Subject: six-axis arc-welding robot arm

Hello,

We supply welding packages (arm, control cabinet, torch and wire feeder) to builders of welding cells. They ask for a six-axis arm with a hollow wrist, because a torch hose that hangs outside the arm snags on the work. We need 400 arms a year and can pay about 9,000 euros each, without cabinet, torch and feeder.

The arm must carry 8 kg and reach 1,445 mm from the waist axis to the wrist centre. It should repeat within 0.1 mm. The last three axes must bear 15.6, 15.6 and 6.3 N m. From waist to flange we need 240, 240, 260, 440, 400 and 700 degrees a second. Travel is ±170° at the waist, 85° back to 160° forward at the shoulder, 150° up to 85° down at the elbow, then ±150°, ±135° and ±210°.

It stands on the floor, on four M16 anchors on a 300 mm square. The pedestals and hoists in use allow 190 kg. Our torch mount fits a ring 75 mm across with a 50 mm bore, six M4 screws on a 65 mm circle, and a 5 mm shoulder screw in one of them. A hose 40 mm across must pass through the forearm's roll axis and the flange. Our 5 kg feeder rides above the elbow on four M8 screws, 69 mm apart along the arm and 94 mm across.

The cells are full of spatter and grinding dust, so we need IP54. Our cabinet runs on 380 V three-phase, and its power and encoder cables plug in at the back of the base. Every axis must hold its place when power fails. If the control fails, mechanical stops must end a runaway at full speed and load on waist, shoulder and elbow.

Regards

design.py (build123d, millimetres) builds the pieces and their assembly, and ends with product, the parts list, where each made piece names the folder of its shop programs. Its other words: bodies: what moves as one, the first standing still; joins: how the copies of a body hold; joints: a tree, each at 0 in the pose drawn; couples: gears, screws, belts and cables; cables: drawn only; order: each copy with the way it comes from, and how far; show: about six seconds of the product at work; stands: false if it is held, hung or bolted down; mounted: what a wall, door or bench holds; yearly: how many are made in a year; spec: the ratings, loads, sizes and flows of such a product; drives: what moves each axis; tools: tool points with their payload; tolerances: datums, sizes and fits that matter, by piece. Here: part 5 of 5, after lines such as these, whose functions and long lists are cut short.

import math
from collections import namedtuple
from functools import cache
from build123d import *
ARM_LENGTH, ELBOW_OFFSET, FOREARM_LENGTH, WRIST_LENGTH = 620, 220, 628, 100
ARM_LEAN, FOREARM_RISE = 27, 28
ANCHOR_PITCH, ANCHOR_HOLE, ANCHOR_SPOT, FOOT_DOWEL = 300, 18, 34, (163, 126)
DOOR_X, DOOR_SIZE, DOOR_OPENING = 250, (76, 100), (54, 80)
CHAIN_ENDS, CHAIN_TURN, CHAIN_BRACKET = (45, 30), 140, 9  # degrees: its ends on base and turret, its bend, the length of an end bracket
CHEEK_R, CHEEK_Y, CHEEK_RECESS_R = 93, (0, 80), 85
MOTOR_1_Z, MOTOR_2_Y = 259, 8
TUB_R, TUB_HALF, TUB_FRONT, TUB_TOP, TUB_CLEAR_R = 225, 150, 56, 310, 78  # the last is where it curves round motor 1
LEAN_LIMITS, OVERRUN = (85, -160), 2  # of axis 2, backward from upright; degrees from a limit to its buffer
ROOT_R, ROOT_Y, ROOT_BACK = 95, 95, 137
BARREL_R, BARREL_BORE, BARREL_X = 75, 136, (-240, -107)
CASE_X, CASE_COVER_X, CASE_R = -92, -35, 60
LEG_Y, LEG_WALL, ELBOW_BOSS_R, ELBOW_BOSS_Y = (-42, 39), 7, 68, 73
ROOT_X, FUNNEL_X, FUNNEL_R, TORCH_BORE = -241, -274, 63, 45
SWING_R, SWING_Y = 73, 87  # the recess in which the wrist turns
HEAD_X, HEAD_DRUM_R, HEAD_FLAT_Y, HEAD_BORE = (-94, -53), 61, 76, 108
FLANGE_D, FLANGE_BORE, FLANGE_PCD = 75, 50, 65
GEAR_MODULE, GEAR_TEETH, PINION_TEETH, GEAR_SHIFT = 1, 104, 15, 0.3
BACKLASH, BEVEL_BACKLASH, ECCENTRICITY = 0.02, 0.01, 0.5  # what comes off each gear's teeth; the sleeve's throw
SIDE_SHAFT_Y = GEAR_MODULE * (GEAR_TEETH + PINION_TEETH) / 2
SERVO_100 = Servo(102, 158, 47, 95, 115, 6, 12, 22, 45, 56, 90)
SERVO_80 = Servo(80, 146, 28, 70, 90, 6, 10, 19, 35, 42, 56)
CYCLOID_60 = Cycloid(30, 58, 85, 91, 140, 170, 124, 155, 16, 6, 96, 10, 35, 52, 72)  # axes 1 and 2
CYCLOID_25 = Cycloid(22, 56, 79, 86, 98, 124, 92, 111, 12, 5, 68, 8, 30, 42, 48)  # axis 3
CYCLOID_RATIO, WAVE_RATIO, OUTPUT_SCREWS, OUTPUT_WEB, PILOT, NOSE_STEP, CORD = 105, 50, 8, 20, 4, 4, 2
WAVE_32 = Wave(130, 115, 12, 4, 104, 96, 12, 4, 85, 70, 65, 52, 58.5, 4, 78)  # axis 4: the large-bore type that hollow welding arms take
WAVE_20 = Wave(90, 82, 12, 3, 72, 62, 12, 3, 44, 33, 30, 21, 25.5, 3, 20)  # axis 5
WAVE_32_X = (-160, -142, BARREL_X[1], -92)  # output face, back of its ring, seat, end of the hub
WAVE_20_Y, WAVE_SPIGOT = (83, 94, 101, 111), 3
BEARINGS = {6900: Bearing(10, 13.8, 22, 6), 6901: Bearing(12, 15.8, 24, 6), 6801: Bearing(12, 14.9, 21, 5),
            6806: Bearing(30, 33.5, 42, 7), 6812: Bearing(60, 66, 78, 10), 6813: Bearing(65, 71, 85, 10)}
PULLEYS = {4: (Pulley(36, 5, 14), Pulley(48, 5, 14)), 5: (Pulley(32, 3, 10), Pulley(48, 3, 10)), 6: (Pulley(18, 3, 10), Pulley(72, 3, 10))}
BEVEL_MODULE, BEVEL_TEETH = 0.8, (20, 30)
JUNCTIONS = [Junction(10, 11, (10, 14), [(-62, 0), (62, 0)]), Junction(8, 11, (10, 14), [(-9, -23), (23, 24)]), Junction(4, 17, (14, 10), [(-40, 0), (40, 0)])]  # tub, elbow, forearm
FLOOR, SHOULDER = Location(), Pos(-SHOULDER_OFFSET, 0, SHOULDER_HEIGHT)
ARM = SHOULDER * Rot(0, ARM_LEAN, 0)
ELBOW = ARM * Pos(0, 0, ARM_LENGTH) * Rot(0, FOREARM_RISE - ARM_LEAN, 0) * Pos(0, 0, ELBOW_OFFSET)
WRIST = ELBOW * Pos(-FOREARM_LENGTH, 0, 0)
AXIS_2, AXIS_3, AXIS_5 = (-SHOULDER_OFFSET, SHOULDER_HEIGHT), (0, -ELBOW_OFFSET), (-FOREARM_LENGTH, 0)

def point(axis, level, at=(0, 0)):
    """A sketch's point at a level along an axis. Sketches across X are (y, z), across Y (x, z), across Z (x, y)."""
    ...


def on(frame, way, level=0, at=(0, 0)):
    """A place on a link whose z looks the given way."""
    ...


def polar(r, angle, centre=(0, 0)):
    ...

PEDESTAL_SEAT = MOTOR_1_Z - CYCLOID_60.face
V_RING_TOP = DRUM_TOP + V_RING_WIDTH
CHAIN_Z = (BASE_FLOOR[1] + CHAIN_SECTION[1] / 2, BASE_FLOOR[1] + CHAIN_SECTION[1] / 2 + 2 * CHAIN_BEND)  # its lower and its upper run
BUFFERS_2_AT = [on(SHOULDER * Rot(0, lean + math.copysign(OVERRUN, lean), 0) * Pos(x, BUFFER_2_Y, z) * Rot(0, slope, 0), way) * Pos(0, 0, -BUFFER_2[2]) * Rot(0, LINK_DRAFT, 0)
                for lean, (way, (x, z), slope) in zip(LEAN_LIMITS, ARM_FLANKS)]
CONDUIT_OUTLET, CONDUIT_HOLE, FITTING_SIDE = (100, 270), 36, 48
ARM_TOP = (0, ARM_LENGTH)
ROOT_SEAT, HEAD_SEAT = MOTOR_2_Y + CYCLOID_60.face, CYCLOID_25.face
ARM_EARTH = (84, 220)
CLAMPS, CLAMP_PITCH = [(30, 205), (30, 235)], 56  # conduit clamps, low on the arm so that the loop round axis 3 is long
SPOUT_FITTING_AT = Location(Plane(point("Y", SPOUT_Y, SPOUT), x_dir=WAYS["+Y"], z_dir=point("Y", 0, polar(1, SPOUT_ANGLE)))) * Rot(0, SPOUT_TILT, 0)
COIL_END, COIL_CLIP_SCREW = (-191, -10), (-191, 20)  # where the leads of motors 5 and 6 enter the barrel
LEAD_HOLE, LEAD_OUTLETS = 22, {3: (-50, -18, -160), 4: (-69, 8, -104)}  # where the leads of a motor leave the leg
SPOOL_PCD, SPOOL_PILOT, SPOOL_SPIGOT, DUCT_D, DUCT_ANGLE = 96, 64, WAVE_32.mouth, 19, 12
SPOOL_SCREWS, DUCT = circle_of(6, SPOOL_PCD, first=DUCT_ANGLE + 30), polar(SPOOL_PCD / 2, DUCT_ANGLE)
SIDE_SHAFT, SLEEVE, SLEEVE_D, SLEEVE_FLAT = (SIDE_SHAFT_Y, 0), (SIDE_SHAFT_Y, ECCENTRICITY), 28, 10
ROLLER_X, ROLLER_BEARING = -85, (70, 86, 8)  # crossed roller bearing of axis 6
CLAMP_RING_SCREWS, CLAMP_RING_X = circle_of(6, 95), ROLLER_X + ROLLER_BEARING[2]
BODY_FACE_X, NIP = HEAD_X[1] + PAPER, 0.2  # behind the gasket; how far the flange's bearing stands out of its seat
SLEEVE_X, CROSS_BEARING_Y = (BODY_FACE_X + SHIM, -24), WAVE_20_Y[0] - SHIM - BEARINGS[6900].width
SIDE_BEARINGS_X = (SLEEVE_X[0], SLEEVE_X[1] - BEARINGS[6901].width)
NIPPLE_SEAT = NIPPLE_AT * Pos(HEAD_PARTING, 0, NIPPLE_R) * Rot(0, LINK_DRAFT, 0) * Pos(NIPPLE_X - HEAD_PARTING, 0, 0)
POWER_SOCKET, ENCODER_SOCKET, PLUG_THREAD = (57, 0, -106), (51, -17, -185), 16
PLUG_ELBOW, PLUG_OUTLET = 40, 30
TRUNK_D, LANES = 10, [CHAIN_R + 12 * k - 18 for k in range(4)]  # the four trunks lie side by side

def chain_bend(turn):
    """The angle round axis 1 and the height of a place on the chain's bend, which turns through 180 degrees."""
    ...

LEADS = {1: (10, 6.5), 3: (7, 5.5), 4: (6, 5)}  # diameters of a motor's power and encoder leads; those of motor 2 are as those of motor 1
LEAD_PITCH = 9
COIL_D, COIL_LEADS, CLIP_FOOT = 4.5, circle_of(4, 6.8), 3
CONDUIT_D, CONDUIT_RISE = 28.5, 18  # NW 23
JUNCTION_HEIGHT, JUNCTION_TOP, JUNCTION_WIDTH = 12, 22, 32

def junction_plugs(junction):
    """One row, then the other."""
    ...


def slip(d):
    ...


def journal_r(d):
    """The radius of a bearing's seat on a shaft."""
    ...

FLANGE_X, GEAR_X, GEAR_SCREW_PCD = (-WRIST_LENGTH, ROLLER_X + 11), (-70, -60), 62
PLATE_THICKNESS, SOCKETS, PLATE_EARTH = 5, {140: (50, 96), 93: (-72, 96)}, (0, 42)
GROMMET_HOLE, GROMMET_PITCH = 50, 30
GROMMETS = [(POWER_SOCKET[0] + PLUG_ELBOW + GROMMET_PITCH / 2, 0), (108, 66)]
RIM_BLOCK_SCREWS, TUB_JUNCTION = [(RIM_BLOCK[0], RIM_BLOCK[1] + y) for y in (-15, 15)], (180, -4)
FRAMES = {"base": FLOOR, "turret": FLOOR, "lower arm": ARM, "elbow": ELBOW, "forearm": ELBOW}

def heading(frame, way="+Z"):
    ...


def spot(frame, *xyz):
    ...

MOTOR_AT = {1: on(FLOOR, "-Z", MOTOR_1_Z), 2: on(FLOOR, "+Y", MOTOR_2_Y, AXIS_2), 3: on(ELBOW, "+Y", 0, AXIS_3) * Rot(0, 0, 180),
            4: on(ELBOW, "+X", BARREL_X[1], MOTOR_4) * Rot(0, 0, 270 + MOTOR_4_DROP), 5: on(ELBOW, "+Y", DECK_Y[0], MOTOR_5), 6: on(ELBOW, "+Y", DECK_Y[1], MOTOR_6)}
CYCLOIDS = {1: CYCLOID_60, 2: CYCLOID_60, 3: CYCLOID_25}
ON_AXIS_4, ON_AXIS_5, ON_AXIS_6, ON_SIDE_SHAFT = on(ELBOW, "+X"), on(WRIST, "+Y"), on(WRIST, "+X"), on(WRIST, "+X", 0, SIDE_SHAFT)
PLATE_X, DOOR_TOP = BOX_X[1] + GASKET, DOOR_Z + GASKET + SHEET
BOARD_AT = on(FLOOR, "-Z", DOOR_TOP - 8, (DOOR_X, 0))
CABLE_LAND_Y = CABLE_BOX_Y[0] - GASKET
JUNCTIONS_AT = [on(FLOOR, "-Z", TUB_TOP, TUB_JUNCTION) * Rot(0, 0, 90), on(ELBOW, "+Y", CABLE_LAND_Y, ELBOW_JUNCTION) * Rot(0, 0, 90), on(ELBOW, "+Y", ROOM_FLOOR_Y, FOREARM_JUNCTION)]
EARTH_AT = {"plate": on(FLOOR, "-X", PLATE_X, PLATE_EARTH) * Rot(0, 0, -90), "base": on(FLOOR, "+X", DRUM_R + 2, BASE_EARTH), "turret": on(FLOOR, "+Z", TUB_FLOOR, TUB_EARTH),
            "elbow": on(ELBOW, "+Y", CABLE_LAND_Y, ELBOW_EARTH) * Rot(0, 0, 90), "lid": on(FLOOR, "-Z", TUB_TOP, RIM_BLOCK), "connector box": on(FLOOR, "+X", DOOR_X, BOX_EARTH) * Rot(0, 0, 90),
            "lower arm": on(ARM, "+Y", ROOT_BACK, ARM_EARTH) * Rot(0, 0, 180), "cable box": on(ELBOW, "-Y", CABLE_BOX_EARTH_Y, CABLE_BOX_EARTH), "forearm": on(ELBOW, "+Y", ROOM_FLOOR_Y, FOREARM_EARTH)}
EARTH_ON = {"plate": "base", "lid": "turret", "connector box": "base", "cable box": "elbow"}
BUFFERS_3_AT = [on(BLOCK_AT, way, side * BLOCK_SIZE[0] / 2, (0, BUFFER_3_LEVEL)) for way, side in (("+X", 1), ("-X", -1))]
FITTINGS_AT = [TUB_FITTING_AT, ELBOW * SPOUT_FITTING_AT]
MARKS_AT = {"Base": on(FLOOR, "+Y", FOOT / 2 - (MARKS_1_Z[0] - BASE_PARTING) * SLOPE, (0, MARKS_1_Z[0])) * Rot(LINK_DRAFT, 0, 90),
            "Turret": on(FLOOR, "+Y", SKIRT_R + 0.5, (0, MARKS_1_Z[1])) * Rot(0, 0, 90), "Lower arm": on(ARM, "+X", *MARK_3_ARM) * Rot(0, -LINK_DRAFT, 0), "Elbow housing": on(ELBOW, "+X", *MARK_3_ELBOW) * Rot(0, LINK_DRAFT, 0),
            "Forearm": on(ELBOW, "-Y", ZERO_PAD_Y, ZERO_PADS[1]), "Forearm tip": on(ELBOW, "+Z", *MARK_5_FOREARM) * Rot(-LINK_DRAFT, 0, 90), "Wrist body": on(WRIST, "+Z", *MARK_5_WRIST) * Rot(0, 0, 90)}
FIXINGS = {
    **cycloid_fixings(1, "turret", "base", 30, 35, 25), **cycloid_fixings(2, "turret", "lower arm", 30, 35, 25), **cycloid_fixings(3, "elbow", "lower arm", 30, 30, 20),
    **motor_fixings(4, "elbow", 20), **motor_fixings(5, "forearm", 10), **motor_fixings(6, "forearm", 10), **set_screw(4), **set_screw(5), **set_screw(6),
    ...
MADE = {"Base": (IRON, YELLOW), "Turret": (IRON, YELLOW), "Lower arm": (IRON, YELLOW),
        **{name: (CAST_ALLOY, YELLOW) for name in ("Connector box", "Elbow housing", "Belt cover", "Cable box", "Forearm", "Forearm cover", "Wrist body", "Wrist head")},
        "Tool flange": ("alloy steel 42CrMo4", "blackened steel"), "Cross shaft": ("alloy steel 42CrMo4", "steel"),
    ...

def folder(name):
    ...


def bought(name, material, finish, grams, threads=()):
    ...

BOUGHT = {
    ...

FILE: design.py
    "Power socket": bought("modular rectangular bulkhead connector, size 24B: 6 poles 690 V 40 A, 32 poles 500 V 16 A, and earth", "aluminium A380", "grey paint", 290),
    "Encoder socket": bought("rectangular bulkhead connector, size 10B, 42 poles", "aluminium A380", "grey paint", 190),
    **{name: bought(f"harness junction block with {2 * junction.leads} keyed plugs of 6 poles, 4.2 pitch, 600 V 9 A", "PA6-GF30", "dark grey plastic", grams)
       for name, junction, grams in zip(("Tub junction block", "Elbow junction block", "Junction block"), JUNCTIONS, (100, 80, 60))},
    "Conduit clamp": bought("conduit clamp NW 23", "PA6", "black plastic", 18),
    **{name: {"bought": f"{f.standard} M{f.d}x{f.length}", "finish": "blackened steel"} for name, f in FIXINGS.items()}}


def copies(name, count):
    return [f"{name}-{k + 1}" for k in range(count)]


def one(*names):
    return [f"{name}-1" for name in names]


MOTORS = {1: ("Main", 1), 2: ("Main", 2), 3: ("Elbow", 1), 4: ("Roll", 1), 5: ("Wrist", 1), 6: ("Wrist", 2)}
REDUCERS = {1: ("Large", 1), 2: ("Large", 2), 3: ("Elbow", 1), 4: ("Roll", 1), 5: ("Wrist", 1)}


def motor(axis, *parts):
    return [f"{MOTORS[axis][0]} motor {part}-{MOTORS[axis][1]}" for part in parts or ("stator", "brake", "encoder")]


def reducer(axis, *parts):
    return [f"{REDUCERS[axis][0]} reducer {part}-{REDUCERS[axis][1]}" for part in parts]


def bearing(name, side=None, copy=1):
    return [f"{name} bearing {ring_} ring-{copy}" for ring_ in ([side] if side else ("inner", "outer"))]


def mark(*hosts):
    return [f"Zero mark-{list(MARKS_AT).index(host) + 1}" for host in hosts]


def lug(*places):
    return [f"Earth lug-{list(EARTH_AT).index(where) + 1}" for where in places]


BODIES = {
    "base": one("Base"),
    "turret": [*one("Turret", "Tub gasket", "Tub lid", "Rim plate", "Rim block", "Tub junction block", "Pointer", "Cable chain upper run", "Conduit fitting"), *lug("turret", "lid"), *mark("Turret"),
               *motor(1), *motor(2), *reducer(1, "case", "O-ring"), *reducer(2, "case", "O-ring"),
               *[copy for name in ("Large input seal", "Power plug", "Encoder plug", "Lid grommet", "Buffer A2", "Junction nut") for copy in copies(name, 2)]],
    "lower arm": [*one("Lower arm", "Zero plate A2", "Stop block", "Shoulder lid", "Elbow lid", "Hatch plate"), *lug("lower arm"), *mark("Lower arm"), *reducer(2, "carrier"), *reducer(3, "carrier"),
                  "Dowel-2", "Dowel-3", "Large output O-ring-2", "Elbow output O-ring-1", *copies("Buffer A3", 2), *copies("Conduit clamp", 2)],
    "elbow": [*one("Elbow housing", "Elbow input seal", "Elbow cap", "Cable box gasket", "Cable box", "Belt A4", "Belt case gasket", "Belt cover", "Tube seal", "Roll seal", "Zero plate A4"), "Elbow junction block-1",
              *lug("elbow", "cable box"), *mark("Elbow housing"), *one("Cap O-ring", "Nut ring", "Coil clip", "Lead grommet A3", "Lead grommet A4"), "Conduit fitting-2",
              *motor(3), *motor(4), *reducer(3, "case", "O-ring"), *reducer(4, "circular spline"), *bearing("Roll input", "outer")],
    "forearm": [*one("Forearm", "Cable spool", "Coil grommet", "Torch tube", "Belt A5", "Belt A6", "Forearm gasket", "Forearm cover"), "Junction block-1", *lug("forearm"), *mark("Forearm", "Forearm tip"),
                *copies("Motor plate", 2), *copies("Washer", 4), *motor(5), *motor(6), *reducer(4, "flexspline"), *reducer(5, "circular spline"), *bearing("Roll front", "outer"), *bearing("Wrist input", "outer")],
    "wrist": [*one("Wrist body", "Wrist head", "Wrist gasket", "Wrist O-ring", "Grease nipple", "Eccentric sleeve", "Sleeve shim", "Cross shaft seal", "Gear seal", "Clamp ring", "Flange seal"), *copies("Pinion shim", 2),
              *mark("Wrist body"), *reducer(5, "flexspline"), *bearing("Cross shaft", "outer"), *bearing("Flange", "outer"), *bearing("Side shaft", "outer"), *bearing("Side shaft", "outer", 2)],
    "flange": [*one("Tool flange", "Hollow gear"), *bearing("Flange", "inner")],
    **{f"rotor {axis}": motor(axis, "rotor") + reducer(axis, "input gear") for axis in CYCLOIDS},
    **{f"rotor {axis}": motor(axis, "rotor") + one(f"Motor pulley A{axis}") for axis in PULLEYS},
    "wave generator 4": [*reducer(4, "wave generator"), "Pulley A4-1", *bearing("Roll input", "inner"), *bearing("Roll front", "inner")],
    "wave generator 5": [*reducer(5, "wave generator"), "Pulley A5-1", *bearing("Wrist input", "inner"), *bearing("Hub", "outer"), *bearing("Hub", "outer", 2)],
    "cross shaft": [*one("Cross shaft", "Key", "Bevel pinion", "Bevel pinion pin", "Pulley A6", "Bearing spacer"), *bearing("Cross shaft", "inner"), *bearing("Hub", "inner"), *bearing("Hub", "inner", 2)],
    "side shaft": [*one("Side shaft", "Bevel wheel", "Bevel wheel pin"), *bearing("Side shaft", "inner"), *bearing("Side shaft", "inner", 2)]}
for screw_name, screw in FIXINGS.items():
    BODIES[screw.body] += copies(screw_name, len(screw.places))

# The bearings' outer rings are a push fit, bedded in retaining compound against a shoulder. Grommets, the V-ring and the cap's O-ring grip by their rubber, and standoffs are clinched. All stand as pressed
SEATED = {("Cross shaft", 1): ("Cross shaft-1", "Wrist body-1"), ("Flange", 1): ("Tool flange-1", "Wrist head-1"),  # what each bearing sits on, and in
          **{("Side shaft", k): ("Side shaft-1", "Eccentric sleeve-1") for k in (1, 2)}, **{("Hub", k): ("Cross shaft-1", *reducer(5, "wave generator")) for k in (1, 2)},
          ("Wrist input", 1): (*reducer(5, "wave generator"), "Forearm-1"), ("Roll input", 1): (*reducer(4, "wave generator"), "Elbow housing-1"), ("Roll front", 1): reducer(4, "wave generator", "flexspline")}
PRESSED = [*[(f"Dowel-{axis}", *reducer(axis, "carrier")) for axis in CYCLOIDS], ("Large input seal-1", "Turret-1"), ("Large input seal-2", "Turret-1"), ("Elbow input seal-1", "Elbow housing-1"),
           ("Tube seal-1", "Belt cover-1"), ("Roll seal-1", "Elbow housing-1"), ("Cross shaft seal-1", *reducer(5, "flexspline")), ("Gear seal-1", "Wrist body-1"), ("Flange seal-1", "Wrist head-1"),
           ("V-ring-1", "Base-1"), ("Cap O-ring-1", "Elbow housing-1"), ("Cap O-ring-1", "Elbow cap-1"), ("Torch tube-1", "Cable spool-1"), ("Coil grommet-1", "Cable spool-1"), *[(f"Lead grommet A{axis}-1", "Elbow housing-1") for axis in LEAD_OUTLETS],
           ("Hollow gear-1", "Tool flange-1"), ("Bevel pinion pin-1", "Cross shaft-1"), ("Bevel wheel pin-1", "Side shaft-1"), *[(copy, "Battery door-1") for copy in copies("Standoff", 4)],
           *[pair for (name, k), hosts in SEATED.items() for pair in zip(bearing(name, copy=k), hosts)]]
GLUED = [(*mark(host), host.removesuffix(" tip") + "-1") for host in MARKS_AT]


def hinge(name, carrier, moves, place, way="+Z", travel=None):
    return {"name": name, "type": "hinge", "on": carrier, "moves": moves, "at": spot(place, 0, 0, 0), "axis": heading(place, way), **({"range": list(travel)} if travel else {})}


# Axis 2 runs from -85 to 160 degrees and axis 3 from -150 to 85, counted from an upright lower arm with the forearm square to it.
# These are the controller's limits. Beyond them, axis 1 has its crush stop and axes 2 and 3 have buffers; axes 4 to 6 have none.
JOINTS = [hinge("axis 1", "base", "turret", Pos(0, 0, PEDESTAL_SEAT), "+Z", (-170, 170)),
          hinge("axis 2", "turret", "lower arm", on(ARM, "-Y", CHEEK_Y[1]), "+Z", [ARM_LEAN - lean for lean in LEAN_LIMITS]),
          hinge("axis 3", "lower arm", "elbow", on(ARM, "-Y", ELBOW_BOSS_Y, ARM_TOP), "+Z", (FOREARM_RISE - ARM_LEAN - 150, FOREARM_RISE - ARM_LEAN + 85)),
          hinge("axis 4", "elbow", "forearm", on(ELBOW, "+X", WAVE_32_X[1]), "+Z", (-150, 150)),
          hinge("axis 5", "forearm", "wrist", on(WRIST, "+Y", SWING_Y), "+Z", (-135, 135)),
          hinge("axis 6", "wrist", "flange", on(WRIST, "+X", ROLLER_X), "+Z", (-210, 210)),
          *[hinge(f"motor {axis}", body, f"rotor {axis}", MOTOR_AT[axis]) for axis, body in zip(MOTORS, ("turret", "turret", "elbow", "elbow", "forearm", "forearm"))],
          hinge("reducer input 4", "elbow", "wave generator 4", on(ELBOW, "+X", BARREL_X[1])), hinge("reducer input 5", "forearm", "wave generator 5", on(WRIST, "+Y", WAVE_20_Y[2])),
          hinge("side shaft", "wrist", "side shaft", on(ON_SIDE_SHAFT, "+Z", SIDE_BEARINGS_X[1])), hinge("cross shaft", "wrist", "cross shaft", on(WRIST, "+Y", CROSS_BEARING_Y))]
# Axis 5 rolls the bevel wheel round its pinion, and the controller turns motor 6 to cancel that. The couples show axis 6 with axis 5 at rest
COUPLES = [*[{"follows": f"motor {axis}", "drive": f"axis {axis}", "ratio": sign * CYCLOID_RATIO, "between": reducer(axis, "input gear", "carrier"), "unit": True} for axis, sign in zip(CYCLOIDS, (1, -1, 1))],
           *[{"follows": f"reducer input {axis}", "drive": f"axis {axis}", "ratio": -WAVE_RATIO, "between": reducer(axis, "wave generator", "flexspline"), "unit": True} for axis in (4, 5)],
           {"follows": "side shaft", "drive": "axis 6", "ratio": -GEAR_TEETH / PINION_TEETH, "between": one("Side shaft", "Hollow gear")},
           {"follows": "cross shaft", "drive": "side shaft", "ratio": BEVEL_TEETH[1] / BEVEL_TEETH[0], "between": one("Bevel pinion", "Bevel wheel")},
           *[{"follows": f"motor {axis}", "drive": drive, "between": one(f"Motor pulley A{axis}", f"Pulley A{axis}"), "belt": f"Belt A{axis}-1"} for axis, drive in zip(PULLEYS, ("reducer input 4", "reducer input 5", "cross shaft"))]]
RATINGS = {1: (540, 1400, 240), 2: (540, 1400, 240), 3: (200, 600, 260), 4: (63, 190, 440), 5: (25, 56, 400), 6: (15, 25, 700)}  # N m rated and peak, from motor and gearing; degrees a second
DRIVES = [{"joint": f"axis {axis}", "by": motor(axis, "stator", "rotor"), "rated": rated, "peak": peak, "speed": speed, "brake": True, **({"with": "axis 5"} if axis == 6 else {})} for axis, (rated, peak, speed) in RATINGS.items()]


# ======== Order of assembly ========
def put(what, frame=None, way="+Z", travel=60):
    names = [what] if isinstance(what, str) else what
    return {"put": names, **({"from": heading(frame, way), "travel": travel} if frame else {})}


def drive(name, travel=30):
    fixing = FIXINGS[name]
    return put(copies(name, len(fixing.places)), fixing.places[0], travel=fixing.length + travel)


def group(name, *steps):
    return {"group": name, "steps": list(steps)}


def stretched_on(name):
    return {"put": [name], "in_place": "opened"}


def laid_on(axis):
    # The belts are endless. Each is laid over its pulleys with the motor slid in, and the motor's screws are tightened last
    return {"put": [f"Belt A{axis}-1"], "in_place": "wound"}


def earthed(where):
    return [put(lug(where), EARTH_AT[where], travel=20), drive(f"Earth screw of the {where}")]


def marked(host):
    return put(mark(host), MARKS_AT[host], travel=10)


def cycloid_steps_in(axis):
    """Seal and reducer go into their housing. The dowel is pressed in on the bench, with an anvil under the carrier's nose."""
    seal_name = f"{REDUCERS[axis][0]} input seal-{REDUCERS[axis][1]}"
    return [put(seal_name, MOTOR_AT[axis], "-Z", 260),
            group(f"reducer {axis}", put(reducer(axis, "carrier", "case")), put(f"Dowel-{axis}", MOTOR_AT[axis], travel=30), stretched_on(*reducer(axis, "O-ring"))),
            put(f"@reducer {axis}", MOTOR_AT[axis], "+Z", 90), drive(f"Case screw A{axis}")]


def motor_steps_in(axis):
    """The motor, with its input gear, goes into the reducer."""
    return [group(f"motor {axis}", put(motor(axis) + motor(axis, "rotor")), put(reducer(axis, "input gear"), MOTOR_AT[axis]), drive(f"Input gear screw A{axis}")),
            put(f"@motor {axis}", MOTOR_AT[axis], "-Z", 260), drive(f"Motor screw A{axis}", 220)]


def wrist_motor(axis):
    return [group(f"motor {axis}", put(motor(axis) + motor(axis, "rotor")), put(f"Motor plate-{axis - 4}", MOTOR_AT[axis]), drive(f"Motor screw A{axis}", 120),
                  put(f"Motor pulley A{axis}-1", MOTOR_AT[axis]), drive(f"Pulley set screw A{axis}")), put(f"@motor {axis}", MOTOR_AT[axis], "+Z", 170)]


WRIST_STEPS = [
    group("side shaft", put("Side shaft-1"), put("Sleeve shim-1", ON_SIDE_SHAFT), put(bearing("Side shaft"), ON_SIDE_SHAFT), put("Eccentric sleeve-1", ON_SIDE_SHAFT), put(bearing("Side shaft", copy=2), ON_SIDE_SHAFT),
          put("Bevel wheel-1", ON_SIDE_SHAFT), put("Bevel wheel pin-1", ON_SIDE_SHAFT, "+X", 30)),
    # Bearings are pressed onto the bare cross shaft and the loose wave generator, each on an anvil. Both then slide into reducer 5, and the shaft's pulley end stands on the anvil while the 6900 goes on.
    group("cross shaft", put("Cross shaft-1"), put(bearing("Hub"), ON_AXIS_5), put("Bearing spacer-1", ON_AXIS_5), put(bearing("Hub", copy=2), ON_AXIS_5)),
    group("input 5", put(reducer(5, "wave generator")), put(bearing("Wrist input"), ON_AXIS_5), put("@cross shaft", ON_AXIS_5)),
    group("reducer 5", put(reducer(5, "flexspline", "circular spline")), put("Cross shaft seal-1", ON_AXIS_5, "-Z", 20), put("@input 5", ON_AXIS_5),
          put("Pinion shim-1", ON_AXIS_5, "-Z", 30), put(bearing("Cross shaft"), ON_AXIS_5, "-Z", 30), put("Pinion shim-2", ON_AXIS_5, "-Z", 30), put("Bevel pinion-1", ON_AXIS_5, "-Z", 30),
          put("Bevel pinion pin-1", ON_AXIS_5, "+X", 60)),
    group("wrist head", put("Wrist head-1"), put(bearing("Flange"), ON_AXIS_6), put("Clamp ring-1", ON_AXIS_6), drive("Clamp ring screw"), put("Flange seal-1", ON_AXIS_6, "-Z"), put("Tool flange-1", ON_AXIS_6, "-Z"),
          put("Hollow gear-1", ON_AXIS_6), drive("Hollow gear screw"), put("Grease nipple-1", WRIST * NIPPLE_SEAT, travel=20)),
    group("wrist", put("Wrist body-1"), marked("Wrist body"), put("Gear seal-1", ON_AXIS_6, "-Z"), put("@side shaft", ON_AXIS_6, "-Z"), put("Wrist gasket-1", ON_AXIS_6, "-Z"), put("@wrist head", ON_AXIS_6, "-Z"),
          drive("Wrist head screw", 80), drive("Sleeve screw"), put("Wrist O-ring-1", ON_AXIS_5), drive("Grease vent plug A6"), put("@reducer 5", ON_AXIS_5), drive("Output screw A5"))]
FOREARM_STEPS = [
    put("Forearm-1"), marked("Forearm"), marked("Forearm tip"), put("@wrist", ELBOW, "-Y", 90), drive("Housing screw A5"), put("Pulley A5-1", ON_AXIS_5), drive("Pulley screw A5"),
    put("Junction block-1", ON_AXIS_5), drive("Forearm junction screw"), *earthed("forearm"), *wrist_motor(5), *wrist_motor(6), put(copies("Washer", 4), ON_AXIS_5), drive("Motor plate screw"), laid_on(5),
    put("Key-1", ON_AXIS_5, "+X", 12), put("Pulley A6-1", ON_AXIS_5), drive("Pulley screw A6 with thread lock"), laid_on(6),
    put("Forearm gasket-1", ON_AXIS_5), put("Forearm cover-1", ON_AXIS_5), drive("Forearm cover screw"),
    put("Cable spool-1", ON_AXIS_4), drive("Spool screw", 60), put("Coil grommet-1", ON_AXIS_4, travel=15), put("Torch tube-1", ON_AXIS_4)]
# Leads are threaded as each link goes on, and reducers and wrist are filled with grease before they are shut. Neither has a step
ORDER = [
    put("Base-1"), put("Stop slide-1", FLOOR), put(copies("Crush sleeve", 2), FLOOR), put("Stop washer-1", FLOOR, "+Y"), drive("Stop rod A1"),
    *earthed("base"), marked("Base"), put(copies("Breather", 4), FLOOR, "-Z", 40), stretched_on("V-ring-1"),
    # The shelf holds the chain's upper bracket under its screws. A worn chain is drawn out through the neck, with the connector box off; the turret stays on.
    put("Cable chain lower run-1", FLOOR, travel=180), drive("Lower chain screw", 150), put("Cable chain upper run-1", FLOOR, travel=100),
    group("connector box", put("Connector box-1"), put("Breather-5", FLOOR, "-Z", 20)), put("Box gasket-1", FLOOR, "+X"), put("@connector box", FLOOR, "+X"), drive("Box screw"), *earthed("connector box"),
    group("turret", put("Turret-1"), *cycloid_steps_in(1), drive("Stop screw A1"), drive("Grease plug A1", 260), *cycloid_steps_in(2), drive("Grease plug A2", 180), *earthed("turret"), marked("Turret"),
          *[step for k, place in enumerate(BUFFERS_2_AT) for step in (put(f"Buffer A2-{k + 1}", place, travel=20), put(copies("Buffer screw A2", 4)[2 * k:2 * k + 2], place))],
          put("Conduit fitting-1", FITTINGS_AT[0], travel=30), drive("Tub fitting screw")),
    put("Large output O-ring-1", FLOOR), drive("Grease outlet plug A1"), put("@turret", FLOOR), drive("Output screw A1", 100), drive("Upper chain screw", 80), *motor_steps_in(1),
    group("lower arm", put("Lower arm-1"), put("Zero plate A2-1", ARM, travel=10), drive("Zero plate screw A2"), marked("Lower arm"), put("Stop block-1", ARM, "-Y"), drive("Stop block screw"),
          *[put(copy, place, travel=20) for copy, place in zip(copies("Buffer A3", 2), BUFFERS_3_AT)], put("Hatch plate-1", ARM, "+Y"), drive("Hatch screw with thread lock"), *earthed("lower arm"),
          put(copies("Conduit clamp", 2), ARM, "+Y"), drive("Conduit clamp screw"), drive("Grease outlet plug"), put(["Large output O-ring-2", "Elbow output O-ring-1"], ARM, "-Y", 20)),
    put("@lower arm", ARM, "+Y", 130), drive("Output screw A2"), put("Shoulder lid-1", ARM, "+Y"), drive("Shoulder lid screw"), *motor_steps_in(2), put("Pointer-1", FLOOR, travel=20), drive("Pointer screw"),
    group("elbow", put("Elbow housing-1"), *cycloid_steps_in(3), *earthed("elbow"), drive("Zeroing screw", 10), put("Zero plate A4-1", ELBOW, "-Y", 20), drive("Zero plate screw A4"),
          marked("Elbow housing"), drive("Grease filler plug A3"), drive("Grease drain plug A3"),
          put(one("Lead grommet A3", "Lead grommet A4"), ELBOW, "+X", 20), group("elbow cap", put("Elbow cap-1"), stretched_on("Cap O-ring-1")), put("@elbow cap", ELBOW, "-Y")),
    put("@elbow", ARM, "-Y", 130), drive("Output screw A3"), put("Elbow lid-1", ARM, "+Y"), drive("Elbow lid screw"), *motor_steps_in(3),
    put(motor(4) + motor(4, "rotor"), MOTOR_AT[4], "-Z", 180), put("Nut ring-1", MOTOR_AT[4]), drive("Motor screw A4", 130),
    # Both ends of wave generator 4 lie open on the bench, so each stands on the anvil while the other's bearing is pressed on.
    group("reducer 4", put(reducer(4, "wave generator", "flexspline", "circular spline")), put(bearing("Roll input"), ON_AXIS_4), put(bearing("Roll front"), ON_AXIS_4, "-Z")),
    put("@reducer 4", ELBOW, "-X", 160), drive("Housing screw A4", 50),
    # The seal is pressed into the open barrel with a drift. The torch tube then guides the forearm in reducer 4 over its last 120 mm. Only the forearm comes off for a new seal.
    put("Roll seal-1", ELBOW, "-X", 30), *WRIST_STEPS, group("forearm", *FOREARM_STEPS), put("@forearm", ELBOW, "-X", 230), drive("Output screw A4", 60),
    put("Pulley A4-1", ON_AXIS_4), drive("Pulley screw A4"), put("Motor pulley A4-1", ON_AXIS_4), drive("Pulley set screw A4"), laid_on(4),
    put("Belt case gasket-1", ON_AXIS_4), put("Belt cover-1", ON_AXIS_4, travel=70), drive("Belt cover screw"), put("Tube seal-1", ON_AXIS_4),
    group("cable box", put("Cable box-1"), *earthed("cable box"), put("Conduit fitting-2", FITTINGS_AT[1], travel=30), drive("Elbow fitting screw")),
    put("Elbow junction block-1", ELBOW, "+Y"), drive("Elbow junction screw"), put("Coil clip-1", ELBOW, "+Y"), drive("Coil clip screw"), put("Cable box gasket-1", ELBOW, "+Y"), put("@cable box", ELBOW, "+Y"), drive("Cable box screw"),
    group("tub lid", put("Tub lid-1"), put("Rim plate-1", FLOOR), put("Rim block-1", FLOOR), drive("Rim block screw"), *earthed("lid"), put("Tub junction block-1", FLOOR, "-Z"), drive("Tub junction screw"),
          put(copies("Junction nut", 2), FLOOR, "-Z", 20), *[stretched_on(name) for name in copies("Lid grommet", 2)]),
    put("Tub gasket-1", FLOOR, travel=20), put("@tub lid", FLOOR, travel=40), drive("Tub lid screw"), put([*copies("Power plug", 2), *copies("Encoder plug", 2)], FLOOR, "+X", 7),
    group("connector plate", put("Connector plate-1"), put(one("Power socket", "Encoder socket"), FLOOR, "+X"), drive("Socket screw"), *earthed("plate")),
    put("Box gasket-2", FLOOR, "+X"), put("@connector plate", FLOOR, "+X"), drive("Connector plate screw"),
    group("battery door", put("Battery door-1"), put(copies("Standoff", 4), FLOOR), put("Battery board-1", BOARD_AT), drive("Board screw")),
    put("Door gasket-1", FLOOR, travel=20), put("@battery door", FLOOR, travel=30), drive("Door screw")]


def cable(d, *stretches, finish="black rubber"):
    """stretches: a link's name, then the points at which that link carries the cable."""
    points = [(body, Vector(spot(FRAMES[body], *xyz))) for body, *places in stretches for xyz in places]
    chords = [b - a for (_, a), (_, b) in zip(points, points[1:])]
    along = lambda k: sum((chord / chord.length ** 2 for chord in chords[max(k - 1, 0):k + 1]), Vector()).normalized()
    return {"d": d, "finish": finish, "through": [[body, list(place), [round(c, 4) for c in along(k)]] for k, (body, place) in enumerate(points)]}


def earth_wire(body, *places):
    return cable(3.5, (body, *places), finish="green rubber")


def curve(*controls, count=9):
    """Points along a smooth lead that is drawn toward the inner controls."""
    path = Edge.make_bezier(*controls)
    return [tuple(path @ (k / (count - 1))) for k in range(count)]


def trunk(lane, y, *rest):
    """From a socket of the base through the cable chain, whose bend rolls round the pedestal at half the turret's speed, and up into the turret's tub."""
    (low, high), r, level = CHAIN_Z, LANES[lane], SOCKETS[140][1]
    run = lambda z, *angles: [(*polar(r, angle), z) for angle in angles]
    bend = lambda *turns: [place for angle, z in map(chain_bend, turns) for place in run(z, angle)]
    rise = CHAIN_ENDS[1] - CHAIN_BRACKET + 4
    return cable(TRUNK_D, ("base", (INSERT_X, y, level), (INSERT_X - 14, y, level), (225, (y + 14 * lane - 10) / 2, 86), (186 + 3 * lane, 15 * lane - 12, 68), *run(low + 5, 14 + 3 * lane),
                           *run(low, CHAIN_ENDS[0] - CHAIN_BRACKET, *range(CHAIN_ENDS[0], CHAIN_TURN + 1, 19)), *bend(22, 45, 68, 90, 112, 135)),
                 ("turret", *bend(158), *run(high, *range(CHAIN_TURN, CHAIN_ENDS[1] - 1, -22), rise), *[place for u, v in (polar(34, angle) for angle in (15, 40, 65, 90)) for place in run(high + 34 - u, rise - math.degrees(v / r))], *rest))


def plug(junction, k, *lead):
    """The last points of a lead that ends on plug k of a junction, given from the plug's top: along the block, across it and upward."""
    place = JUNCTIONS_AT[junction] if junction == 0 else ELBOW.inverse() * JUNCTIONS_AT[junction]
    return [tuple(spot(place * Pos(*junction_plugs(JUNCTIONS[junction])[k], JUNCTION_TOP), *offset)) for offset in [*lead, (0, 0, 0)]]


# The tub's block, by its columns: power of motors 3 to 6, encoders 3 to 6, encoders 2 and 1. The elbow's: the coil's four leads, power of motors 3 and 4, encoders 3 and 4.
TUB_LEADS = [d for k in (0, 1) for d in (LEADS[3][k], LEADS[4][k], COIL_D, COIL_D)]
ELBOW_LEADS = [*[COIL_D] * 4, *[LEADS[axis][k] for k in (0, 1) for axis in (3, 4)]]
TRUNK_ENDS, BUNDLE_D = {"power": (149, 31, 248), "encoders": (111, 16, 240)}, 19
BUNDLE_ENDS = (CONDUIT_OUTLET[0], TUB_HALF - 30, CONDUIT_OUTLET[1]), tuple(spot(SPOUT_FITTING_AT, 0, 0, -17))


def trunk_tail(k):
    """From the end of a trunk to a plug of the tub's inner row."""
    x, y, z = TRUNK_ENDS["power" if k < 4 else "encoders"]
    sweep = [] if k < 4 else [((x + TUB_JUNCTION[0]) / 2, plug(0, 10 + k)[0][1], z + 4)]
    return cable(COIL_D, ("turret", *curve((x, y, z), (x + 8, y - 9, z + 19), *sweep, *plug(0, 10 + k, (0, 0, 22 if k < 4 else 34)))))


def tub_tail(k):
    """From a plug of the tub's outer row into the conduit."""
    (x, y, z), (u, v, w) = plug(0, k)[0], BUNDLE_ENDS[0]
    return cable(TUB_LEADS[k], ("turret", *curve((x, y, z), (x, y, z - 62), (u + 14, v - 62, w - 22), (u, v - 38, w), (u, v, w))))


def elbow_tail(k):
    """From the conduit to a plug of the elbow's back row."""
    return cable(ELBOW_LEADS[k], ("elbow", *curve(BUNDLE_ENDS[1], spot(SPOUT_FITTING_AT, 0, 0, -30), *plug(1, k, (47 - 2 * k, 1, 39), (0, 1, 36 - k)))))


OVER_TO_PLUG = [(15 - u, 0, v) for u, v in (polar(15, angle) for angle in (90, 68, 45, 22, 8))]


def wrist_lead(k):
    """From the elbow's junction, twice round the spool in a loose coil, and through the duct to the forearm's junction."""
    u, v = COIL_LEADS[k]
    eye_x, eye_z = COIL_END[0] - v, COIL_END[1] - u
    coil = [(eye_x - 1.1 * i, *polar(46 + u, -45 - 41 * i)) for i in range(16)]
    x, y, z = plug(1, 8 + (2, 1, 0, 3)[k])[0]
    span = math.dist((x, z), (eye_x, eye_z))
    arch = [(x - (x - eye_x) * (1 - c) / 2, y + 3 + span * s / 2, z - (z - eye_z) * (1 - c) / 2) for c, s in (polar(1, angle) for angle in range(0, 181, 30))]
    in_duct = lambda x, rise=0: (x, DUCT[0] + u + rise, DUCT[1] + v)
    return cable(COIL_D, ("elbow", (x, y, z), *arch, (eye_x, 91, eye_z), (eye_x, CABLE_LAND_Y, eye_z), (eye_x, 62 + u, eye_z - 4), *coil[:8]),
                 ("forearm", *coil[8:], (-212 - v, DUCT[0] + u - 3, DUCT[1] + v + 8), in_duct(-227), in_duct(-238), in_duct(-250, 1), (-264 + u, 61, DUCT[1] + v + 3),
                  (-274 + u, 84, 18 + v), (-310, 108 + u, 21 + v), (-338, 117 + u / 2, 21 + v), *plug(2, 4 + k, *OVER_TO_PLUG)))


def wrist_motor_lead(k, *start):
    """The flying lead of motor 5 or 6, whose plug lies under the forearm's cover."""
    return cable(COIL_D, ("forearm", *start, (-333, 115, 35), *plug(2, k, *OVER_TO_PLUG)))


def leg_lead(axis, k, side, *rest):
    """A motor's flying lead: from its plug on the elbow's junction down the hollow leg, and out through a grommet. k is 0 for the power lead and 1 for the encoder's."""
    x, y, z = LEAD_OUTLETS[axis]
    y += LEAD_PITCH * (0.5 - k)
    u, top, v = plug(1, 9 + axis + 2 * k)[0]
    hole_x, hole_z = -158 + side, -83 - 3 * k
    span = math.dist((u, v), (hole_x, hole_z))
    arch = [(u + (hole_x - u) * (1 - c) / 2, top + 3 + span * s / 2, v + (hole_z - v) * (1 - c) / 2) for c, s in (polar(1, angle) for angle in range(0, 181, 30))]
    inside = [(hole_x, 30, hole_z), (-138, y + 12, -110), (-106, y + 2, -148)] if axis == 3 else [(hole_x, 34, hole_z), (hole_x + 20, y + 6, -96)]
    return cable(LEADS[axis][k], ("elbow", (u, top, v), *arch, (hole_x, 82, hole_z), *inside, (x - 30, y, z), (x - 8, y, z), (x + 2, y, z), *rest))


def through_lid(grommet, side):
    x, y = GROMMETS[grommet]
    return [(x + side * GROMMET_PITCH / 2, y, TUB_TOP + z) for z in (-6, 8)]


def lug_end(where, *lead):
    """The last points of an earth wire, given from the mouth of its lug."""
    place = FRAMES[EARTH_ON.get(where, where)].inverse() * EARTH_AT[where] * Pos(14, 0, 2.5)
    return [tuple(spot(place, *offset)) for offset in [*lead, (0, 0, 0)]]


INSERT_X = PLATE_X + PLATE_THICKNESS - 18
# The conduit's free loops are 650 long round axis 2 and 545 round axis 3. Over those axes' whole ranges they bend no tighter than three diameters, R 86.
CONDUIT_RUN = [("turret", (100, 137, 270), *[(*polar(92, angle, (8, 158)), 270) for angle in range(0, 91, 15)], (-43, 237, 274), (-86, 210, 284), (-124, 184, 308), (-148, 170, 345), (-155, 166, 392)),
               ("lower arm", (4, 162, 60), *[(CLAMPS[0][0], ROOT_BACK + CONDUIT_RISE, z) for z in (CLAMPS[0][1] - 18, CLAMPS[0][1], CLAMPS[1][1], CLAMPS[1][1] + 18)], (39, 160, 317), (49, 170, 378), (45, 179, 441), (25, 184, 503), (0, 179, 562)),
               ("elbow", (-24, 164, -227), (-58, 143.5, -187), *[spot(SPOUT_FITTING_AT, 0, 0, z) for z in (28, 6, -17)])]
# Rails, all from the controller's cabinet through the two sockets of the base:
#   motors 1 and 2: one servo drive a motor, 400 V from the three-phase 380 V mains, peak 17 A; each has a trunk of 1.5 mm2 that runs unbroken from the socket's 40 A poles to its 20 A plug
#   motors 3 to 6: a drive each, 400 V, peak 7 A (3), 4 A (4), 1.6 A (5, 6); one trunk of 0.5 mm2 on the 16 A poles, and the 9 A plugs of the junctions
#   brakes: 24 V DC, 2.5 A in all, one brake output a drive, closed by springs without current; in each motor's power lead
#   encoders: 5 V, 0.15 A each, with an RS-485 pair to each drive; encoder trunk. The battery board keeps their count at 3.6 V.
#   earth: from the power socket to the plate, its box and the base and, in the harness, to the turret and its lid, the lower arm, the elbow and its box, the forearm and every motor
# The two-channel stop, gate and enabling circuits in the cabinet take the torque off all six drives and drop the brakes.
CABLES = [
    # the encoders' trunk, motor 1, motor 2, and motors 3 to 6
    trunk(0, -60, TRUNK_ENDS["encoders"]),
    trunk(1, 20, (114, 12, 260), (100, 1, 283), *through_lid(0, -1), (POWER_SOCKET[0] + PLUG_ELBOW, 0, 335)),
    trunk(2, 36, (130, 29, 255), (99, 61, 287), *through_lid(1, -1), (84, 70, 380), (58, 68, 440), (5, 48, 474), (-34, 22, 476), (-48, -14, 473), (-53, -42, 460), (-60, -58, 447), (-62, -68, 443)),
    trunk(3, 52, TRUNK_ENDS["power"]),
    *[trunk_tail(k) for k in range(10)],
    cable(3, ("base", (DOOR_X, -30, 134), (DOOR_X - 4, -34, 112), (DOOR_X - 24, -52, 84), (DOOR_X - 26, -90, 72), (DOOR_X - 14, -116, 96), (DOOR_X + 2, -104, 112), (DOOR_X + 16, -88, 107), (INSERT_X, -84, 104)), finish="red rubber"),
    earth_wire("base", (INSERT_X, 6, 90), (INSERT_X - 8, 6, 87), (INSERT_X - 14, 1, 75), (PLATE_X - 15, -6, 62), *lug_end("plate")),
    earth_wire("base", *lug_end("plate"), (PLATE_X - 8, -2, 66), (PLATE_X - 30, -20, 66), (236, -30, 44), (226, 10, 34), (208, 38, 36), (188, 34, 36), *lug_end("base")),
    earth_wire("base", *lug_end("plate"), (PLATE_X - 13, -8, 68), (PLATE_X - 14, -23, 76), *lug_end("connector box", (28, 4, 8), (10, 0, 0))),
    earth_wire("turret", *curve(TRUNK_ENDS["power"], (150, 21, 276), (204, -30, 250), *lug_end("turret", (30, 0, 0)))),
    earth_wire("turret", *curve(BUNDLE_ENDS[0], (100, 70, 270), (200, 50, 236), (206, -60, 240), *lug_end("turret", (34, 0, 0)))),
    earth_wire("turret", *lug_end("turret"), (177, -84, 242), (172, -100, 270), (140, -111, 298), *lug_end("lid")),
    earth_wire("lower arm", (CLAMPS[0][0] + CONDUIT_D / 2, ROOT_BACK + CONDUIT_RISE - 4, ARM_EARTH[1]), *lug_end("lower arm", (10, 0, 4))),
    earth_wire("elbow", *curve(BUNDLE_ENDS[1], spot(SPOUT_FITTING_AT, 0, 0, -44), (-196, 108, -96), *lug_end("elbow", (26, 0, 0)))),
    earth_wire("elbow", *curve(*lug_end("elbow", (28, 0, 0))[::-1], (-177, 115, -95), *lug_end("cable box", (30, 0, 0)))),
    earth_wire("forearm", (-346, 90, 30), (-325, 94, 28), (-318, 93, 38), (-324, 90, 50), *lug_end("forearm", (8, 0, 1))),
    # the encoders of motors 1 and 2
    cable(LEADS[1][1], ("turret", *curve(*plug(0, 9, (0, 0, 52))[::-1], (127, 0, 244), (127, 0, 294)), *through_lid(0, 1), (120, 35, 380), (104, 59, 417), (94, 45, 440), (92, 31, 444))),
    cable(LEADS[1][1], ("turret", *curve(*plug(0, 8, (0, 0, 60))[::-1], (123, 66, 236), (123, 66, 294)), *through_lid(1, 1), (104, 78, 385), (66, 80, 446), (0, 58, 480), (-48, 18, 482), (-66, -40, 470),
                        (-70, -110, 464), (-68, -163, 459))),
    # the leads of motors 3 to 6, in one conduit round the shoulder and up the lower arm
    *[tub_tail(k) for k in range(8)],
    cable(BUNDLE_D, ("turret", BUNDLE_ENDS[0]), *CONDUIT_RUN),
    *[elbow_tail(k) for k in range(8)],
    cable(CONDUIT_D, *CONDUIT_RUN, finish="black plastic"),
    # motors 3 and 4
    leg_lead(3, 0, -8, (-36, -20, -164), (-32, -40, -179), (-43, -52, -192), (-46, -60, -207)),
    leg_lead(3, 1, 10, (-37, -30, -160), (-33, -50, -162), (-59, -98, -191), (-82, -134, -208), (-70, -152, -216), (-54, -154.4, -220)),
    leg_lead(4, 0, -18, (-48, 2, -102), (-46, -26, -96), (-68, -48, -90), (-107, -61, -85), (-123, -67, -94), (-141, -91, -90), (-145.7, -102.5, -68.8)),
    leg_lead(4, 1, 17, (-56, -5, -103), (-55, -23, -101), (-74, -45, -98), (-102, -48, -90), (-136, -54, -70), (-175, -68, -73), (-200, -79, -89), (-215, -93, -83), (-217.6, -103, -66.9)),
    # motors 5 and 6
    *[wrist_lead(k) for k in range(4)],
    wrist_motor_lead(0, (-265, 71, 74), (-264, 70, 56), (-272, 76, 40), (-300, 96, 34)),
    wrist_motor_lead(1, (-268, 13, 81), (-260, 24, 78), (-260, 48, 71), (-266, 66, 56), (-280, 74, 42), (-306, 96, 38)),
    wrist_motor_lead(2, (-333, 60, 75), (-322, 63, 70), (-312, 67, 50), (-311, 80, 41), (-316, 100, 40)),
    wrist_motor_lead(3, (-336, 2, 81), (-324, 17, 79), (-323, 44, 73), (-319, 63, 60), (-307, 75, 43), (-310, 98, 37))]

# The seats that set the links' lengths, the gears' centres and the tool's place, and the depth that nips the flange's bearing.
def held_to(*features, datums=()):
    return {"general": "ISO 2768-mK", **({"datums": [list(at) for at in datums]} if datums else {}), "features": list(features)}


def fit(at, size="H7", position=None):
    return {"at": list(at), "size": size, **({"position": position} if position else {})}

def drive_seats(unit, servo, way, face, at, zone=0.03):
    """A reducer's seat and its motor's, which carries the overhung pinion and may lie as far as zone off it; way and face as for the housing."""
    on_skin = lambda d, s: point(way, face + int(way[0] + "1") * s, (at[0] + d / 2, at[1]))
    return [fit(on_skin(unit.spigot, unit.seat - 7), position=zone), fit(on_skin(servo.spigot, 2.5), position=zone)]


ROOT_PILOT, HEAD_PILOT = (CYCLOID_60.output / 2, ROOT_SEAT - 2, 0), (CYCLOID_25.output / 2, HEAD_SEAT - 2, ARM_LENGTH)
SEATS_1, SEATS_2, SEATS_3 = drive_seats(CYCLOID_60, SERVO_100, "-Z", MOTOR_1_Z, (0, 0)), drive_seats(CYCLOID_60, SERVO_100, "+Y", MOTOR_2_Y, AXIS_2), drive_seats(CYCLOID_25, SERVO_80, "+Y", 0, AXIS_3, 0.04)
FLANGE_JOURNAL = (journal_r(ROLLER_BEARING[0]), 0, ROLLER_X + 4)
TOLERANCES = {"Turret": held_to(fit(SEATS_1[0]["at"]), SEATS_1[1], *SEATS_2, datums=[(0, 95, V_RING_TOP), SEATS_1[0]["at"]]),
              "Lower arm": held_to(fit(ROOT_PILOT), fit(HEAD_PILOT, position=0.1), {"at": [0, HEAD_SEAT, ARM_LENGTH + 42], "place": 0.015}, datums=[(0, ROOT_SEAT, 58), ROOT_PILOT]),
              "Elbow housing": held_to(fit(SEATS_3[0]["at"]), SEATS_3[1], fit((CASE_X - 7, 0, WAVE_32.spigot / 2)), datums=[(CYCLOID_25.spigot / 2 + 3, CYCLOID_25.seat, AXIS_3[1]), SEATS_3[0]["at"]]),
              "Tool flange": held_to(fit((FLANGE_BORE / 2, 0, FLANGE_X[0] + 5), position=0.02), fit((FLANGE_D / 2, 0, FLANGE_X[0] + 5), "h7", 0.02), datums=[(FLANGE_D / 2 - 1.2, 0, ROLLER_X), FLANGE_JOURNAL]),
              "Forearm": held_to(fit((AXIS_5[0], WAVE_20_Y[2] + 2, WAVE_20.spigot / 2)), fit((AXIS_5[0], WAVE_20_Y[3] - 3, BEARINGS[6806].outside / 2)), fit((ROOT_X - 2, 0, SPOOL_PILOT / 2))),
              "Wrist head": held_to(fit((HEAD_X[1] - 7, -HEAD_BORE / 2, 0)), {"at": [ROLLER_X, 0, ROLLER_BEARING[1] / 2 - 1], "place": 0.03}, datums=[(CLAMP_RING_X - NIP, 0, 52)]),
              "Wrist body": held_to(fit((HEAD_X[1] - 1, -slip(HEAD_BORE), 0), "h7"), fit((SLEEVE_X[0] + 4, SIDE_SHAFT_Y, ECCENTRICITY - SLEEVE_D / 2), position=0.05),
                                    datums=[(BODY_FACE_X, -HEAD_DRUM_R + 2, 10), (HEAD_X[1] - 1, -slip(HEAD_BORE), 0)])}

product = {
    "name": "Six-axis arc-welding robot arm with a hollow wrist, 8 kg, 1445 mm",
    "yearly": 400,
    "pieces": {**{name: {"folder": folder(name), "material": material, "finish": finish} for name, (material, finish) in MADE.items()}, **BOUGHT},
    "bodies": BODIES,
    "joins": [[*pair, "press"] for pair in PRESSED] + [[*pair, "glue"] for pair in GLUED],
    "joints": JOINTS,
    "couples": COUPLES,
    "drives": DRIVES,
    "tools": [{"on": "Tool flange-1", "at": spot(WRIST, -WRIST_LENGTH, 0, 0), "payload_kg": 8}],
    "cables": CABLES,
    "order": ORDER,
    "tolerances": TOLERANCES,
    "show": [{"move": {"axis 1": 40, "axis 2": 45, "axis 3": 15, "axis 5": -65}, "seconds": 1.5},
             {"move": {"axis 1": 35, "axis 2": 58, "axis 3": 12, "axis 4": 35, "axis 5": -60, "axis 6": -110}, "seconds": 1},
             {"move": {"axis 1": -30, "axis 2": 58, "axis 3": 12, "axis 4": -35, "axis 5": -60, "axis 6": 110}, "seconds": 2.5, "steady": True},
             {"move": {f"axis {axis}": 0 for axis in MOTORS}, "seconds": 1.5}],
    "stands": False,
    "mounted": ["Base-1"],
    "spec": {"grams": 170000, "volts": 380, "ip": 54, "watts": 3000,  # the watts are an estimate
             "mates": [["Base-1", f"holes {ANCHOR_PITCH}"], ["Tool flange-1", f"PCD {FLANGE_PCD}"]],
             "loads": [{"joint": f"axis {axis}", "newton_metres": moment} for axis, moment in ((4, 15.6), (5, 15.6), (6, 6.3))]}}
